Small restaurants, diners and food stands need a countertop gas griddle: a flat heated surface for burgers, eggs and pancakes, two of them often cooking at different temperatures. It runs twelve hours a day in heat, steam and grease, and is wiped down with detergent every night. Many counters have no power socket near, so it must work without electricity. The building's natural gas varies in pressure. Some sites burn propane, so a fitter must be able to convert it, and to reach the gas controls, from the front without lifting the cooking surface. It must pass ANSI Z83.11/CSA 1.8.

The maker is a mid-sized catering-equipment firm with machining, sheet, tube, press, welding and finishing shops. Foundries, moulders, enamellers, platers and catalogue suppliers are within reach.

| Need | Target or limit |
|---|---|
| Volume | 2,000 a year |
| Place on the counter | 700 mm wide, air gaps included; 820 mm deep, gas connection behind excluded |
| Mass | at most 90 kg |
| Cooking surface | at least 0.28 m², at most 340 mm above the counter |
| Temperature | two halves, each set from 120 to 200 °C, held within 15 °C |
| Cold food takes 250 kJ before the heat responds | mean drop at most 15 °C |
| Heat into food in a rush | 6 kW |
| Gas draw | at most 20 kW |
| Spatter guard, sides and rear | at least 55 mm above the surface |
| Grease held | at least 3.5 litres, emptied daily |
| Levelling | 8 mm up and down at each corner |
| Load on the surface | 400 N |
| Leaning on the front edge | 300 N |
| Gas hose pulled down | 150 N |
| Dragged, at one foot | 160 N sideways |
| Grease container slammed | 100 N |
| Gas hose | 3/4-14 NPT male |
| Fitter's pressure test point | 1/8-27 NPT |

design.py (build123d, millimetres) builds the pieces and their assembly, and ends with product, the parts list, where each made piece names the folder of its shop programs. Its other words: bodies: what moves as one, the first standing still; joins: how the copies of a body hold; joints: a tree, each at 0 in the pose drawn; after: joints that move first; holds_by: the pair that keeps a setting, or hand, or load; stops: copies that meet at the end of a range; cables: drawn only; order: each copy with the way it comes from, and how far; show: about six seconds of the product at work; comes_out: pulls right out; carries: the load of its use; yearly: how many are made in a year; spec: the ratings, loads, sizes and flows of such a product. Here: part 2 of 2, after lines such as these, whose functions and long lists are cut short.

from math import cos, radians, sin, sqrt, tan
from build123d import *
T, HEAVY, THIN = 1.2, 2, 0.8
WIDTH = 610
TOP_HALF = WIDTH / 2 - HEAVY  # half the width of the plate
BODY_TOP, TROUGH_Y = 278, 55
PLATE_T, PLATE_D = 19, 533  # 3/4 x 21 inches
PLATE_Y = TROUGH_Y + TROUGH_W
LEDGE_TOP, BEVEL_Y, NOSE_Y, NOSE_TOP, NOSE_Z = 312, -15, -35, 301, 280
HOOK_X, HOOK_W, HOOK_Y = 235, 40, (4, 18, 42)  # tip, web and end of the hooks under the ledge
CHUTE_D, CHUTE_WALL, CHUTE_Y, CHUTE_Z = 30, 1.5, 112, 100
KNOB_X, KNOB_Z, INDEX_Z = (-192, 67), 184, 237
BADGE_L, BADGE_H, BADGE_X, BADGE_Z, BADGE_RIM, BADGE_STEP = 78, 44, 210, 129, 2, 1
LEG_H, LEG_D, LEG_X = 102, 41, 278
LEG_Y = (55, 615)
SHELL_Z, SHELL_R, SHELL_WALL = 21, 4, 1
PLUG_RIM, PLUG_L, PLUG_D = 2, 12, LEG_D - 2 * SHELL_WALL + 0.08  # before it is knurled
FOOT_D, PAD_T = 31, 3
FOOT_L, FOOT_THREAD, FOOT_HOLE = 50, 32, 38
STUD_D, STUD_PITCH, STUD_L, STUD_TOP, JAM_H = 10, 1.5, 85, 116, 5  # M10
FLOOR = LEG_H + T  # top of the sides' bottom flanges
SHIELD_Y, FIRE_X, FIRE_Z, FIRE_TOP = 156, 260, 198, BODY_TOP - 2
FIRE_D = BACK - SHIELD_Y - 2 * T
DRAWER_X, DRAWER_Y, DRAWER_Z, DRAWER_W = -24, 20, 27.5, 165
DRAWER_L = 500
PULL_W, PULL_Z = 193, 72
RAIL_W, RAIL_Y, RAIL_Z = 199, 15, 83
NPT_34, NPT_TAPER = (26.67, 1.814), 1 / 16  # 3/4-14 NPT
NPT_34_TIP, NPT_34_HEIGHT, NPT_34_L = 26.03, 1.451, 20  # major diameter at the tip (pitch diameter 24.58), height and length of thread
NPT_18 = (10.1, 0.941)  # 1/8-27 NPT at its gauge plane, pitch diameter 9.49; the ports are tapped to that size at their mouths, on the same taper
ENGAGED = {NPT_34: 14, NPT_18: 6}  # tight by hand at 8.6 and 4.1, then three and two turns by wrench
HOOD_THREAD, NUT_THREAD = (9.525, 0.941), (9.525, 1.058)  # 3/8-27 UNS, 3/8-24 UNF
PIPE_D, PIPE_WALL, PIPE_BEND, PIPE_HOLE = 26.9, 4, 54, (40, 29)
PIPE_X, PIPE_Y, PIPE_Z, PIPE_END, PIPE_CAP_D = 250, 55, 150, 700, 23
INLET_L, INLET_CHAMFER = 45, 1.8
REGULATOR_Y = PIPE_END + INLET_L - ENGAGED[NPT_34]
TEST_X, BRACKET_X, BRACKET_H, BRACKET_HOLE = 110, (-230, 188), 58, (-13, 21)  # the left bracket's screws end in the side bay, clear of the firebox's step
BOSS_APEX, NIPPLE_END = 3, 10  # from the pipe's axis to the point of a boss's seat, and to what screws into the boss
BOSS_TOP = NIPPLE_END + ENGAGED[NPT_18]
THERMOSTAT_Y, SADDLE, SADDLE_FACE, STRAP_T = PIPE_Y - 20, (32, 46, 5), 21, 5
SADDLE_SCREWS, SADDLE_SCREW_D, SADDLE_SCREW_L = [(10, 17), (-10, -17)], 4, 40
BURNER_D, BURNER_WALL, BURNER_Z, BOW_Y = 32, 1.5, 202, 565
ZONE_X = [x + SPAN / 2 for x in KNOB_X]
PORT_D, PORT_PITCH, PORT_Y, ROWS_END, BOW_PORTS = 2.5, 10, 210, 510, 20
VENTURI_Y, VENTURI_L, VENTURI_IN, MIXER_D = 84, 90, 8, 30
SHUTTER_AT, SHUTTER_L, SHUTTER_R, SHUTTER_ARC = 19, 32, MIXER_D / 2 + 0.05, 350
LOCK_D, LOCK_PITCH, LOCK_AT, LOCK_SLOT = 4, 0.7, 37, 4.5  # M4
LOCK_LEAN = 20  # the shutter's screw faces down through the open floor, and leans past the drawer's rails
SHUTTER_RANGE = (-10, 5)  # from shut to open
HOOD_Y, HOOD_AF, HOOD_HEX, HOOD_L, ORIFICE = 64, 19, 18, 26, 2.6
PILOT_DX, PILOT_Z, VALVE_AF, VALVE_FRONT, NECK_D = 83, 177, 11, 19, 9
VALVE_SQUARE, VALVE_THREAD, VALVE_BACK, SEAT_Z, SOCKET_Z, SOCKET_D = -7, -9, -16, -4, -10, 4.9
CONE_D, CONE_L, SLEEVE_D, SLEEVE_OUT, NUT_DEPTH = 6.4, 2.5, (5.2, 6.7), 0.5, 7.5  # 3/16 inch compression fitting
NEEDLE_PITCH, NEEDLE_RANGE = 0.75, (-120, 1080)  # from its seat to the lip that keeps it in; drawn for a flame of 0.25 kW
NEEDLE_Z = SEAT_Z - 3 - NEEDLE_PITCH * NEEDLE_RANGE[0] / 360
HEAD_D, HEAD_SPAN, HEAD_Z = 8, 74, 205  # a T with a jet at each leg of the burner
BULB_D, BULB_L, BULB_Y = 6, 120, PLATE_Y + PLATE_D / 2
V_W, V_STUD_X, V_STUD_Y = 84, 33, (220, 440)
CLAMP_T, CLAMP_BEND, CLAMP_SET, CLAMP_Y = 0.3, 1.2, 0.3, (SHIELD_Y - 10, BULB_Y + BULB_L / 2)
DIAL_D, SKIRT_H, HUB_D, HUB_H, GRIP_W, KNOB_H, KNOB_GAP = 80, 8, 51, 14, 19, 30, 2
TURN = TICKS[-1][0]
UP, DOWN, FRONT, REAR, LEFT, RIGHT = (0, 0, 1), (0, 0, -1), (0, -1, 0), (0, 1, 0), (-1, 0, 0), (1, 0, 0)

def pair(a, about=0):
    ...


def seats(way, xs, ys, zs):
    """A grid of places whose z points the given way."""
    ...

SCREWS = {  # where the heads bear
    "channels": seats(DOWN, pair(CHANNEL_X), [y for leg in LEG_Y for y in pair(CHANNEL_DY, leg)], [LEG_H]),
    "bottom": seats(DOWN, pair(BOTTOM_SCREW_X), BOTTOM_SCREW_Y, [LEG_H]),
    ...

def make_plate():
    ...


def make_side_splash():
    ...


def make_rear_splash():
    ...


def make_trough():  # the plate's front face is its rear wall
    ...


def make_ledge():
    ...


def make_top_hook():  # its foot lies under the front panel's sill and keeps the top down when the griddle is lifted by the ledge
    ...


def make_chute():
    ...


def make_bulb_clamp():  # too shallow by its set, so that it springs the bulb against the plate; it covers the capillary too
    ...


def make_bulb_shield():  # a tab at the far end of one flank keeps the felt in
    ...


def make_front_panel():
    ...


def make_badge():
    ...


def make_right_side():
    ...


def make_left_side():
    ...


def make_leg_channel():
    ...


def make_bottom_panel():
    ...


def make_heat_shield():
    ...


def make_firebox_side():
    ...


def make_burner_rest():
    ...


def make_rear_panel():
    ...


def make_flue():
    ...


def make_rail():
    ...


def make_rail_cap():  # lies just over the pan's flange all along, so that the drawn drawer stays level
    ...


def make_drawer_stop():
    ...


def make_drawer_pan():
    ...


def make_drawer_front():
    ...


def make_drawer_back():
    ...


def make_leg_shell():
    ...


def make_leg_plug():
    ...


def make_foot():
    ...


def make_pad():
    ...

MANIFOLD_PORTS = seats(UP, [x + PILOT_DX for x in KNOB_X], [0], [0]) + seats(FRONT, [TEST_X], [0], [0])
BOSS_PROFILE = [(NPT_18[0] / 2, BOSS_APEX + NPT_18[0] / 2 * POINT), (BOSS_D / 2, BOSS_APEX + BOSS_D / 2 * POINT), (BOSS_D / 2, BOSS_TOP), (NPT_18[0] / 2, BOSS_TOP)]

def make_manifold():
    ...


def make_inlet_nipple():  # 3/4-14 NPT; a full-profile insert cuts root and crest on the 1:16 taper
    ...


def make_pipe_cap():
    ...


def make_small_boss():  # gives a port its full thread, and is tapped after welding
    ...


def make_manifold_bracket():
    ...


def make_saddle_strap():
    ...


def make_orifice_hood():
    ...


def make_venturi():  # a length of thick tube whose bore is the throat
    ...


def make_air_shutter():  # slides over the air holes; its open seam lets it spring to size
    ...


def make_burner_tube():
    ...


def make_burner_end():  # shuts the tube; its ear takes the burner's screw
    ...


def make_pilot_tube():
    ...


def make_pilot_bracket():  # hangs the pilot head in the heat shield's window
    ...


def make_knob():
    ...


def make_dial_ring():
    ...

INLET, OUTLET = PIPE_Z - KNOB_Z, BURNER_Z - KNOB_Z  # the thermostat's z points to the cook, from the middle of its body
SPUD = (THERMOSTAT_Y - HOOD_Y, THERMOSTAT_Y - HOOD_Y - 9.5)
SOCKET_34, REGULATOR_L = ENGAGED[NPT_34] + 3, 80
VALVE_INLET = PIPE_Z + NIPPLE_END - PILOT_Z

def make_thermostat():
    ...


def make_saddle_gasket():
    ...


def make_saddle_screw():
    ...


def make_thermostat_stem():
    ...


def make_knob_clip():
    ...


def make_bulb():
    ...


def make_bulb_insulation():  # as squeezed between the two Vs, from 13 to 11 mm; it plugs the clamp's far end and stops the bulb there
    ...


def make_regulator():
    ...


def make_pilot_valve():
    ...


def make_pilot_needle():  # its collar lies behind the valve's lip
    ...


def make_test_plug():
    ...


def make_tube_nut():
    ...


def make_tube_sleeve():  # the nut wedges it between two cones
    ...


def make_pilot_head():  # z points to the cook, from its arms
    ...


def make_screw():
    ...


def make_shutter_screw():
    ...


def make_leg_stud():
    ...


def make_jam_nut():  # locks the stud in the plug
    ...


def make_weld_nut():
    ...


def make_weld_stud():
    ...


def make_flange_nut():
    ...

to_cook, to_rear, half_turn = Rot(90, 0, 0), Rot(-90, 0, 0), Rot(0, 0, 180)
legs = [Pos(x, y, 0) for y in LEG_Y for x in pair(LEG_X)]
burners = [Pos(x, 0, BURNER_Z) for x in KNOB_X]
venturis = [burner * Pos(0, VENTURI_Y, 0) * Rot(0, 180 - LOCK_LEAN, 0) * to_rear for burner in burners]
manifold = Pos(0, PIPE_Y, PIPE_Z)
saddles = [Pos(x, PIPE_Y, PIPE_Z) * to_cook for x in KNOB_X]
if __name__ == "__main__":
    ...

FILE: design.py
    controls = [Pos(x, THERMOSTAT_Y, KNOB_Z) * to_cook for x in KNOB_X]
    knobs = [Pos(x, -KNOB_GAP, KNOB_Z) * to_cook for x in KNOB_X]
    valves = [Pos(x + PILOT_DX, PIPE_Y, PILOT_Z) * to_cook for x in KNOB_X]
    vees = [Pos(x, 0, BODY_TOP) for x in ZONE_X]

    studs = [v * seat for v in vees for seat in seats(DOWN, pair(V_STUD_X), V_STUD_Y, [0])]
    rails = [Pos(DRAWER_X, sum(LEG_Y) / 2, 0) * turn for turn in (half_turn, Rot())]
    drawer = Pos(DRAWER_X, DRAWER_Y + T, 0)
    lock = Pos(0, -sqrt((SHUTTER_R + THIN) ** 2 - (LOCK_SLOT / 2) ** 2), LOCK_AT) * to_cook

    def at(places, piece):
        return [place * piece for place in places]

    assembly = Compound(children=[
        Pos(0, PLATE_Y + PLATE_D / 2, BODY_TOP) * make_plate(),  # Plate-1
        *at([Pos(-WIDTH / 2, 0, 0), Pos(TOP_HALF, 0, 0)], make_side_splash()),  # Side splash
        Location() * make_rear_splash(),  # Rear splash-1
        Location() * make_trough(),  # Trough-1
        Location() * make_ledge(),  # Ledge-1
        *at([Pos(x, 0, 0) for x in pair(HOOK_X)], make_top_hook()),  # Top hook
        Pos(DRAWER_X, CHUTE_Y, CHUTE_Z) * make_chute(),  # Chute-1
        *at(studs, make_weld_stud()),  # Weld stud
        *at([p * Pos(0, BULB_Y, -BULB_D / 2) * to_rear for p in vees], make_bulb()),  # Bulb
        *at(vees, make_bulb_clamp()),  # Bulb clamp
        *at(vees, make_bulb_insulation()),  # Bulb insulation
        *at([p * Pos(0, 0, -CLAMP_T) for p in vees], make_bulb_shield()),  # Bulb shield
        *at([p * Pos(0, 0, CLAMP_T + HEAVY) for p in studs], make_flange_nut()),  # Flange nut
        Location() * make_front_panel(),  # Front panel-1
        Pos(BADGE_X, 0, BADGE_Z) * to_cook * make_badge(),  # Badge-1
        Location() * make_left_side(),  # Left side-1
        Location() * make_right_side(),  # Right side-1
        *at([Pos(0, y, FLOOR) for y in LEG_Y], make_leg_channel()),  # Leg channel
        *at([p * Pos(0, 0, FLOOR + HEAVY) for p in legs], make_weld_nut()),  # Weld nut
        Location() * make_bottom_panel(),  # Bottom panel-1
        Location() * make_heat_shield(),  # Heat shield-1
        *at([Pos(0, SHIELD_Y + T + FIRE_D / 2, 0) * turn * Pos(FIRE_X, 0, 0) for turn in (half_turn, Rot())], make_firebox_side()),  # Firebox side
        Location() * make_burner_rest(),  # Burner rest-1
        Location() * make_rear_panel(),  # Rear panel-1
        Location() * make_flue(),  # Flue-1
        *at(rails, make_rail()),  # Rail
        *at(rails, make_rail_cap()),  # Rail cap
        Location() * make_drawer_stop(),  # Drawer stop-1
        drawer * make_drawer_pan(),  # Drawer pan-1
        drawer * make_drawer_front(),  # Drawer front-1
        drawer * Pos(0, DRAWER_L, 0) * make_drawer_back(),  # Drawer back-1
        *at([p * Pos(0, 0, SHELL_Z) for p in legs], make_leg_shell()),  # Leg shell
        *at([p * Pos(0, 0, LEG_H - PLUG_L) for p in legs], make_leg_plug()),  # Leg plug
        *at([p * Pos(0, 0, STUD_TOP) for p in legs], make_leg_stud()),  # Leg stud
        *at([p * Pos(0, 0, LEG_H - PLUG_L - JAM_H) for p in legs], make_jam_nut()),  # Jam nut
        *at([p * Pos(0, 0, PAD_T) for p in legs], make_foot()),  # Foot
        *at(legs, make_pad()),  # Pad
        manifold * make_manifold(),  # Manifold-1
        *at([Pos(x, PIPE_Y, PIPE_Z) for x in BRACKET_X], make_manifold_bracket()),  # Manifold bracket
        *at([manifold * port for port in MANIFOLD_PORTS], make_small_boss()),  # Small boss
        Pos(-PIPE_X, PIPE_Y, PIPE_Z) * Rot(0, -90, 0) * make_pipe_cap(),  # Pipe cap-1
        Pos(PIPE_X, PIPE_END + INLET_L, PIPE_Z) * to_cook * make_inlet_nipple(),  # Inlet nipple-1
        Pos(TEST_X, PIPE_Y - NIPPLE_END, PIPE_Z) * to_cook * make_test_plug(),  # Test plug-1
        Pos(PIPE_X, REGULATOR_Y, PIPE_Z) * to_rear * make_regulator(),  # Regulator-1
        *at(controls, make_thermostat()),  # Thermostat
        *at(controls, make_thermostat_stem()),  # Thermostat stem
        *at(saddles, make_saddle_gasket()),  # Saddle gasket
        *at([p * Pos(0, 0, -PIPE_D / 2 - STRAP_T) for p in saddles], make_saddle_strap()),  # Saddle strap
        *at([p * Pos(x, y, SADDLE_FACE) for p in saddles for x, y in SADDLE_SCREWS], make_saddle_screw()),  # Saddle screw
        *at([p * Pos(0, HOOD_Y, 0) * to_rear for p in burners], make_orifice_hood()),  # Orifice hood
        *at(venturis, make_venturi()),  # Venturi
        *at([p * Pos(0, 0, SHUTTER_AT) for p in venturis], make_air_shutter()),  # Air shutter
        *at([p * lock for p in venturis], make_shutter_screw()),  # Shutter screw
        *at(burners, make_burner_tube()),  # Burner tube
        *at(burners, make_burner_end()),  # Burner end
        *at(valves, make_pilot_valve()),  # Pilot valve
        *at([p * Pos(0, 0, NEEDLE_Z) for p in valves], make_pilot_needle()),  # Pilot needle
        *at([p * Pos(0, 0, VALVE_BACK - SLEEVE_OUT) for p in valves], make_tube_sleeve()),  # Tube sleeve
        *at([p * Pos(0, 0, VALVE_BACK - 2 * SLEEVE_OUT + NUT_DEPTH) * Rot(180, 0, 0) for p in valves], make_tube_nut()),  # Tube nut
        *at([Pos(x, 0, 0) for x in KNOB_X], make_pilot_tube()),  # Pilot tube
        *at([Pos(x, PORT_Y, HEAD_Z) * to_cook for x in ZONE_X], make_pilot_head()),  # Pilot head
        *at([Pos(x, SHIELD_Y, HEAD_Z) * to_cook for x in ZONE_X], make_pilot_bracket()),  # Pilot bracket
        *at(knobs, make_knob()),  # Knob
        *at(knobs, make_knob_clip()),  # Knob clip
        *at([p * Pos(0, 0, SKIRT_H) for p in knobs], make_dial_ring()),  # Dial ring
        *at(sum(SCREWS.values(), []), make_screw()),  # Screw
    ])

def thread(male, size, start, end, **more):
    """A thread between two points, or between two heights on the piece's z axis."""
    start, end = [p if isinstance(p, tuple) else (0, 0, p) for p in (start, end)]
    return {"male": male, "d": size[0], "pitch": size[1], "from": start, "to": end, **more}


def copies(name, count):
    return [f"{name}-{i + 1}" for i in range(count)]


def put(names, way=None, travel=None):
    return {"put": [names] if isinstance(names, str) else names, **({"from": way, "travel": travel} if way else {})}


def drive(*groups):
    """The steps that drive the screws of these groups."""
    owners = [group for group, places in SCREWS.items() for _ in places]
    return [put([f"Screw-{i + 1}" for i, owner in enumerate(owners) if owner == group], tuple(Plane(SCREWS[group][0]).z_dir), 12) for group in groups]


S304, S430, BRASS = "stainless steel 304", "stainless steel 430", "brass C360"
MADE = {  # material and finish: pieces
    ("mild steel S235", "#c8cbcd ground steel"): ["Plate"],
    (S304, "stainless steel"): ["Side splash", "Rear splash", "Trough", "Ledge", "Top hook", "Chute", "Drawer pan", "Drawer front", "Drawer back", "Leg shell", "Foot", "Pilot tube", "Venturi"],
    (S430, "stainless steel"): ["Front panel", "Left side", "Right side", "Rail", "Rail cap", "Drawer stop", "Bulb shield", "Air shutter", "Burner tube", "Burner end", "Pilot bracket",
                                "Bottom panel", "Heat shield", "Firebox side", "Burner rest", "Rear panel", "Flue"],
    ("stainless spring steel 301", "stainless steel"): ["Bulb clamp"],
    ("mild steel S235", "zinc steel"): ["Leg channel", "Saddle strap"],
    ("free-cutting steel 11SMnPb30", "zinc steel"): ["Leg plug"],
    ("mild steel S235", "black paint"): ["Manifold", "Manifold bracket", "Small boss", "Pipe cap", "Inlet nipple"],  # heat-resisting paint
    (BRASS, "brass"): ["Orifice hood"],
    ("PA6-GF30", "#d01820 plastic"): ["Knob"],
    ("aluminium 5052-H32", "#303034 anodised"): ["Dial ring"],
    ("aluminium 5052-H32", "#c4121a paint"): ["Badge"],
    ("rubber NBR", "black rubber"): ["Pad"],
}
PIECES = {name: {"folder": name.lower().replace(" ", "_"), "material": material, "finish": finish} for (material, finish), names in MADE.items() for name in names}
PIECES["Inlet nipple"]["threads"] = [thread(True, NPT_34, 0, NPT_34_L, taper="1:16")]

PIECES["Small boss"]["threads"] = [thread(False, NPT_18, BOSS_TOP, BOSS_PROFILE[0][1], taper="1:16")]
PIECES["Bulb clamp"]["flexible"] = True
PIECES["Leg plug"]["threads"] = [thread(False, (STUD_D, STUD_PITCH), 0, PLUG_L)]
PIECES["Foot"]["threads"] = [thread(False, (STUD_D, STUD_PITCH), FOOT_L, FOOT_L - FOOT_THREAD)]
THERMOSTAT = "gas griddle thermostat 93-232 C, 10 kW, saddle mount for 3/4 inch pipe, 1/4 inch D stem with OFF detent"
PILOT_VALVE = {"bought": "pilot adjusting gas valve, 1/8 NPT to 3/16 inch tube, with captive packed needle", "material": "brass", "finish": "brass"}
LOCK_WAY = (sin(radians(LOCK_LEAN)), 0, -cos(radians(LOCK_LEAN)))
GAS_IN = [PIPE_X, REGULATOR_Y + REGULATOR_L - 6, PIPE_Z]
ZONES, CORNERS = (1, 2), (1, 2, 3, 4)

product = {
    "name": "Countertop gas griddle, 24 inch",
    "yearly": 2000,
    "pieces": {
        **PIECES,
        "Thermostat": {"bought": THERMOSTAT, "material": "aluminium", "finish": "aluminium", "grams": 300, "threads": [thread(True, HOOD_THREAD, (0, OUTLET, SPUD[1]), (0, OUTLET, SPUD[0]))]},
        "Thermostat stem": {"bought": THERMOSTAT, "material": "brass", "finish": "brass", "grams": 40},
        "Saddle gasket": {"bought": "saddle gasket for the thermostat, FKM", "material": "rubber FKM", "finish": "black rubber", "grams": 0.4},
        "Saddle screw": {"bought": f"ISO4762 M{SADDLE_SCREW_D}x{SADDLE_SCREW_L}"},
        # the bulb is part of its thermostat, but hangs on the capillary and so is listed apart
        "Bulb": {"bought": "sensing bulb 6 x 120 on the thermostat's capillary", "material": "stainless steel", "finish": "stainless steel", "grams": 15},
        "Bulb insulation": {"bought": "ceramic fibre felt strip 50 x 13, 1260 C", "material": "ceramic fibre felt", "finish": "white felt", "grams": 25},
        "Regulator": {"bought": "convertible gas regulator 3/4 NPT, 1.0 or 2.5 kPa", "material": "aluminium", "finish": "aluminium", "grams": 300, "threads": [
            thread(False, NPT_34, 0, SOCKET_34, taper="1:16"), thread(False, NPT_34, REGULATOR_L, REGULATOR_L - SOCKET_34, taper="1:16")]},
        "Test plug": {"bought": "hexagon head pipe plug 1/8 NPT", "material": "brass", "finish": "brass", "grams": 10, "threads": [thread(True, NPT_18, 0, 9.5, taper="1:16")]},
        "Pilot valve": {**PILOT_VALVE, "grams": 28, "threads": [
            thread(True, NPT_18, (0, VALVE_INLET, 0), (0, VALVE_INLET + ENGAGED[NPT_18] + 2, 0), taper="1:16"), thread(True, NUT_THREAD, VALVE_BACK, VALVE_THREAD),
            thread(False, (6, NEEDLE_PITCH), 12, 2)]},
        "Pilot needle": {**PILOT_VALVE, "grams": 5, "threads": [thread(True, (6, NEEDLE_PITCH), 11, 18)]},
        "Tube nut": {"bought": "compression nut for 3/16 inch tube, 3/8-24", "material": "brass", "finish": "brass", "grams": 4.5, "threads": [thread(False, NUT_THREAD, 0, NUT_DEPTH)]},
        "Tube sleeve": {"bought": "compression sleeve for 3/16 inch tube", "material": "brass", "finish": "brass", "grams": 0.4},
        "Pilot head": {"bought": f"T pilot burner with two jets {HEAD_SPAN} apart, for 3/16 inch tube", "material": "stainless steel", "finish": "stainless steel", "grams": 32},
        "Knob clip": {"bought": "barbed spring clip insert for a 1/4 inch D stem", "material": "spring steel", "finish": "blackened steel", "grams": 1},
        "Screw": {"bought": "hexagon washer head tapping screw ISO 7053 ST4.8 x 9.5", "material": "stainless steel", "finish": "stainless steel", "grams": 3, "threads": [thread(True, (4.8, -1.6), 0, -9.5)]},
        "Shutter screw": {"bought": "ISO4017 M4x5"},
        "Leg stud": {"bought": f"ROD M{STUD_D}x{STUD_L}"},
        "Jam nut": {"bought": f"ISO4035 M{STUD_D}"},
        "Weld nut": {"bought": "hexagon weld nut DIN 929 M10", "material": "mild steel S235", "finish": "zinc steel", "grams": 11, "threads": [thread(False, (STUD_D, STUD_PITCH), -1.2, 8)]},
        "Weld stud": {"bought": "weld stud M6 x 12, ISO 13918 PT, steel 4.8, copper plated", "material": "mild steel S235", "finish": "copper plated steel", "grams": 2.3, "threads": [thread(True, (6, 1), 2, 12)]},
        "Flange nut": {"bought": "serrated flange nut M6, stainless A2, DIN 6923", "material": "stainless steel", "finish": "stainless steel", "grams": 3.8, "threads": [thread(False, (6, 1), 0, 6)]},
    },
    "bodies": {
        "frame": ["Left side-1"],
        "drawer": ["Drawer pan-1", "Drawer front-1", "Drawer back-1"],
        **{f"knob {i}": [f"Knob-{i}", f"Knob clip-{i}", f"Dial ring-{i}", f"Thermostat stem-{i}"] for i in ZONES},
        **{f"needle {i}": [f"Pilot needle-{i}"] for i in ZONES},
        **{f"shutter {i}": [f"Air shutter-{i}"] for i in ZONES},
        **{f"shutter screw {i}": [f"Shutter screw-{i}"] for i in ZONES},
        **{f"foot {i}": [f"Foot-{i}", f"Pad-{i}"] for i in CORNERS},
    },
    "joins": [
        # TIG seams, with 309L filler between stainless and the plate
        *[[f"Side splash-{i}", other, "weld"] for i in ZONES for other in ("Plate-1", "Rear splash-1", "Trough-1", "Ledge-1")],
        ["Rear splash-1", "Plate-1", "weld"], ["Trough-1", "Plate-1", "weld"], ["Ledge-1", "Trough-1", "weld"], ["Chute-1", "Trough-1", "weld"],
        ["Drawer front-1", "Drawer pan-1", "weld"], ["Drawer back-1", "Drawer pan-1", "weld"],
        *[[f"{end}-{i}", f"Burner tube-{i}", "weld"] for i in ZONES for end in ("Venturi", "Burner end")],
        *[[piece, "Manifold-1", "weld"] for piece in copies("Manifold bracket", 2) + copies("Small boss", 3) + ["Pipe cap-1", "Inlet nipple-1"]],
        *[[f"Pilot bracket-{i}", f"Pilot head-{i}", "weld"] for i in ZONES],
        # spot, stud and projection welds
        *[[f"Rail cap-{i}", f"Rail-{i}", "weld"] for i in ZONES],
        *[[f"Top hook-{i}", "Ledge-1", "weld"] for i in ZONES],
        *[["Plate-1", stud, "weld"] for stud in copies("Weld stud", 8)],
        *[[f"Weld nut-{i}", f"Leg channel-{(i + 1) // 2}", "weld"] for i in CORNERS],
        *[[f"{a}-{i}", f"{b}-{i}", how] for i in ZONES for a, b, how in (
            ("Tube sleeve", "Pilot tube", "crimp"), ("Pilot head", "Pilot tube", "crimp"), ("Bulb clamp", "Bulb", "clamp"),
            ("Knob clip", "Knob", "press"), ("Knob clip", "Thermostat stem", "clamp"), ("Dial ring", "Knob", "glue"))],
        *[[f"{a}-{i}", f"{b}-{i}", how] for i in CORNERS for a, b, how in (("Leg plug", "Leg shell", "press"), ("Pad", "Foot", "glue"))],  # the plug is knurled
        ["Badge-1", "Front panel-1", "glue"],
    ],
    "joints": [
        {"name": "drawer", "type": "slide", "on": "frame", "moves": "drawer", "at": [DRAWER_X, DRAWER_Y, RAIL_Z], "axis": FRONT, "range": [0, DRAWER_L], "comes_out": True},
        # the detent at OFF, the friction and both end stops lie inside the thermostat
        *[{"name": f"knob {i}", "type": "hinge", "on": "frame", "moves": f"knob {i}", "at": [x, 0, KNOB_Z], "axis": FRONT, "range": [0, TURN],
           "holds_by": [f"Thermostat-{i}", f"Thermostat stem-{i}"]} for i, x in zip(ZONES, KNOB_X)],
        *[{"name": f"needle {i}", "type": "screw", "on": "frame", "moves": f"needle {i}", "at": [x + PILOT_DX, PIPE_Y, PILOT_Z], "axis": FRONT,
           "pitch": NEEDLE_PITCH, "range": NEEDLE_RANGE, "holds_by": [f"Pilot needle-{i}", f"Pilot valve-{i}"]} for i, x in zip(ZONES, KNOB_X)],
        *[{"name": f"shutter screw {i}", "type": "screw", "on": "frame", "moves": f"shutter screw {i}", "at": [x, VENTURI_Y + LOCK_AT, BURNER_Z], "axis": LOCK_WAY,
           "pitch": LOCK_PITCH, "range": [0, 2520], "comes_out": True} for i, x in zip(ZONES, KNOB_X)],
        *[{"name": f"shutter {i}", "type": "slide", "on": "frame", "moves": f"shutter {i}", "at": [x, VENTURI_Y + LOCK_AT, BURNER_Z], "axis": REAR, "range": SHUTTER_RANGE,
           "after": {f"shutter screw {i}": 360}, "holds_by": [f"Shutter screw-{i}", f"Air shutter-{i}"]} for i, x in zip(ZONES, KNOB_X)],
        # a foot levels by 10 mm each way; on the counter it is the griddle that rises, not the foot that sinks
        *[{"name": f"foot {i}", "type": "screw", "on": "frame", "moves": f"foot {i}", "at": [x, y, 0], "axis": DOWN, "pitch": STUD_PITCH,
           "range": [-2400, 5400], "comes_out": True} for i, (x, y) in zip(CORNERS, [(x, y) for y in LEG_Y for x in pair(LEG_X)])],
    ],
    "stops": [{"joint": "drawer", "at": 0, "between": ["Drawer back-1", "Drawer stop-1"]},
              *[{"joint": f"shutter {i}", "at": end, "between": [f"Air shutter-{i}", f"Shutter screw-{i}"]} for i in ZONES for end in SHUTTER_RANGE],
              *[{"joint": f"needle {i}", "at": end, "between": [f"Pilot needle-{i}", f"Pilot valve-{i}"]} for i in ZONES for end in NEEDLE_RANGE]],
    "cables": [{"d": 1.5, "finish": "copper", "through": [  # the capillaries; behind the heat shield they lie inside the bulb clamps
        ["frame", [x + 16, THERMOSTAT_Y + 25, KNOB_Z + 26], REAR], ["frame", [zone - 10, 100, 235], UP],
        *[["frame", [zone, y, BODY_TOP - BULB_D / 2], REAR] for y in (CLAMP_Y[0] - 10, BULB_Y - BULB_L / 2)]]} for x, zone in zip(KNOB_X, ZONE_X)],
    "order": [
        *[{"group": f"channel {i}", "steps": [put(f"Leg channel-{i}"), put([f"Weld nut-{2 * i - 1}", f"Weld nut-{2 * i}"], UP, 30)]} for i in ZONES],
        put("Left side-1"), put(["@channel 1", "@channel 2"], RIGHT, 60), put("Right side-1", RIGHT, 60), *drive("channels"),
        put("Bottom panel-1", UP, 180), *drive("bottom"), put("Burner rest-1", UP, 180), *drive("rest"),
        {"group": "firebox", "steps": [put("Heat shield-1"), put(copies("Firebox side", 2), REAR, 30), *drive("firebox")]},
        put("@firebox", UP, 180), *drive("shield left", "shield right"),
        *[{"group": f"burner {i}", "steps": [put(f"Burner tube-{i}"), put(f"Venturi-{i}", FRONT, 20), put(f"Burner end-{i}", FRONT, 70),
                                             put(f"Air shutter-{i}", FRONT, 60), put(f"Shutter screw-{i}", LOCK_WAY, 10)]} for i in ZONES],
        {"put": ["@burner 1", "@burner 2"], "path": [[0, 90, 0], [0, 0, 110]]}, *drive("burners"),
        *[{"group": f"pilot {i}", "steps": [put(f"Pilot head-{i}"), put(f"Pilot bracket-{i}", FRONT, 20), put(f"Pilot tube-{i}", FRONT, 15),
                                            put(f"Tube nut-{i}", FRONT, 20), put(f"Tube sleeve-{i}", FRONT, 20)]} for i in ZONES],
        put(["@pilot 1", "@pilot 2"], FRONT, 220), *drive("pilots"),
        *[{"group": f"thermostat {i}", "steps": [put([f"Thermostat-{i}", f"Thermostat stem-{i}"]), put(f"Saddle gasket-{i}", REAR, 15), put(f"Orifice hood-{i}", REAR, 15)]} for i in ZONES],
        {"group": "gas train", "steps": [
            put("Manifold-1"), put("Manifold bracket-2", LEFT, 450), put("Manifold bracket-1", LEFT, 40), put("Pipe cap-1", LEFT, 10), put("Inlet nipple-1", REAR, 10),
            put(copies("Small boss", 2), UP, 10), put("Small boss-3", FRONT, 10),
            put("Test plug-1", FRONT, 10), *[put([f"Pilot valve-{i}", f"Pilot needle-{i}"], UP, 15) for i in ZONES],
            put(["@thermostat 1", "@thermostat 2"], FRONT, 60), put(copies("Saddle strap", 2), DOWN, 50), put(copies("Saddle screw", 4), FRONT, 45)]},
        put("@gas train", FRONT, 760), *drive("manifold"), put("Rear panel-1", REAR, 90), *drive("rear"), put("Flue-1", REAR, 20), *drive("flue"),
        *[{"group": f"rail {i}", "steps": [put(f"Rail-{i}"), put(f"Rail cap-{i}", UP, 20)]} for i in ZONES],
        put(["@rail 1", "@rail 2"], DOWN, 20), *drive("rails"), put("Drawer stop-1", DOWN, 30), *drive("stop"),
        *[{"group": f"foot {i}", "steps": [put(f"Foot-{i}"), put(f"Pad-{i}", DOWN, 5)]} for i in CORNERS],
        *[{"group": f"leg {i}", "steps": [put(f"Leg plug-{i}"), put(f"Leg stud-{i}", UP, 75), put(f"Jam nut-{i}", DOWN, 62),
                                          put(f"Leg shell-{i}", DOWN, 75), put(f"@foot {i}", DOWN, 35)]} for i in CORNERS],
        put([f"@leg {i}" for i in CORNERS], DOWN, 20),
        {"group": "top", "steps": [
            put("Plate-1"), put(copies("Weld stud", 8), DOWN, 10), put("Trough-1", FRONT, 20), put("Chute-1", DOWN, 20), put("Ledge-1", UP, 30), put(copies("Top hook", 2), DOWN, 20), put("Rear splash-1", REAR, 20),
            put("Side splash-1", LEFT, 20), put("Side splash-2", RIGHT, 20),
            put(copies("Bulb clamp", 2), DOWN, 20), put(copies("Bulb insulation", 2), DOWN, 20), put(copies("Bulb shield", 2), DOWN, 20), put(copies("Flange nut", 8), DOWN, 15)]},
        put("@top", UP, 290), *drive("top"),  # its weight keeps it on the sides' flanges; two screws at the rear place it, and leave it free to grow
        put(copies("Bulb", 2), FRONT, 510),  # pushed home with a rod, the top in place
        put("Regulator-1", REAR, 20), put("Front panel-1", FRONT, 50), *drive("front"), put("Badge-1", FRONT, 10),
        *[{"group": f"knob {i}", "steps": [put(f"Knob-{i}"), put(f"Knob clip-{i}", REAR, 30), put(f"Dial ring-{i}", FRONT, 30)]} for i in ZONES], put(["@knob 1", "@knob 2"], FRONT, 35),
        {"group": "drawer", "steps": [put("Drawer pan-1"), put("Drawer front-1", FRONT, 10), put("Drawer back-1", REAR, 10)]}, put("@drawer", FRONT, 560),
    ],
    "show": [{"move": {"knob 1": 160}, "seconds": 1.2}, {"move": {"knob 2": TURN}, "seconds": 1.3}, {"move": {"drawer": 280}, "seconds": 1.3},
             {"move": {"drawer": 0}, "seconds": 1.2}, {"move": {"knob 1": 0, "knob 2": 0}, "seconds": 1}],
    "carries": [{"on": ["Plate-1"], "newtons": 400}],
    "spec": {
        "size": [WIDTH, None, 391], "grams": 75000, "mates": [["Regulator-1", "3/4 NPT"]],
        "loads": [
            *[{"on": "Foot-1", "newtons": 160, "way": way, "at": [-LEG_X, LEG_Y[0], PAD_T]} for way in (REAR, RIGHT)],  # dragged over the counter
            {"on": "Ledge-1", "newtons": 300, "way": DOWN, "at": [0, BEVEL_Y, LEDGE_TOP]},  # leant on
            {"on": "Regulator-1", "newtons": 150, "way": DOWN, "at": GAS_IN},  # the gas hose
            {"on": "Drawer front-1", "newtons": 100, "way": REAR, "at": [DRAWER_X, 0, PULL_Z + 5]},  # slammed
            {"joint": "knob 1", "newton_metres": 2}],  # forced against its stop
        "hot": {"Plate-1": 232, "Heat shield-1": 200, "Burner rest-1": 350, "Rear panel-1": 300, "Flue-1": 300,
                **{f"{name}-{i}": heat for name, heat in (("Burner tube", 400), ("Burner end", 300), ("Firebox side", 350), ("Bulb shield", 450)) for i in ZONES}},
        "flows": [{"of": "gas", "bar": 0.01, "in": GAS_IN, "out": [x, HOOD_Y + HOOD_L - 1, BURNER_Z],
                   "open": {f"knob {i}": 160}, "shut": {f"knob {i}": 0}, "bore": 2.5} for i, x in zip(ZONES, KNOB_X)]
        + [{"of": "gas", "bar": 0.01, "in": GAS_IN, "out": [x, PORT_Y - 2, HEAD_Z],
            "open": {f"needle {i}": NEEDLE_RANGE[1]}, "shut": {f"needle {i}": NEEDLE_RANGE[0]}} for i, x in zip(ZONES, ZONE_X)],
    },
}
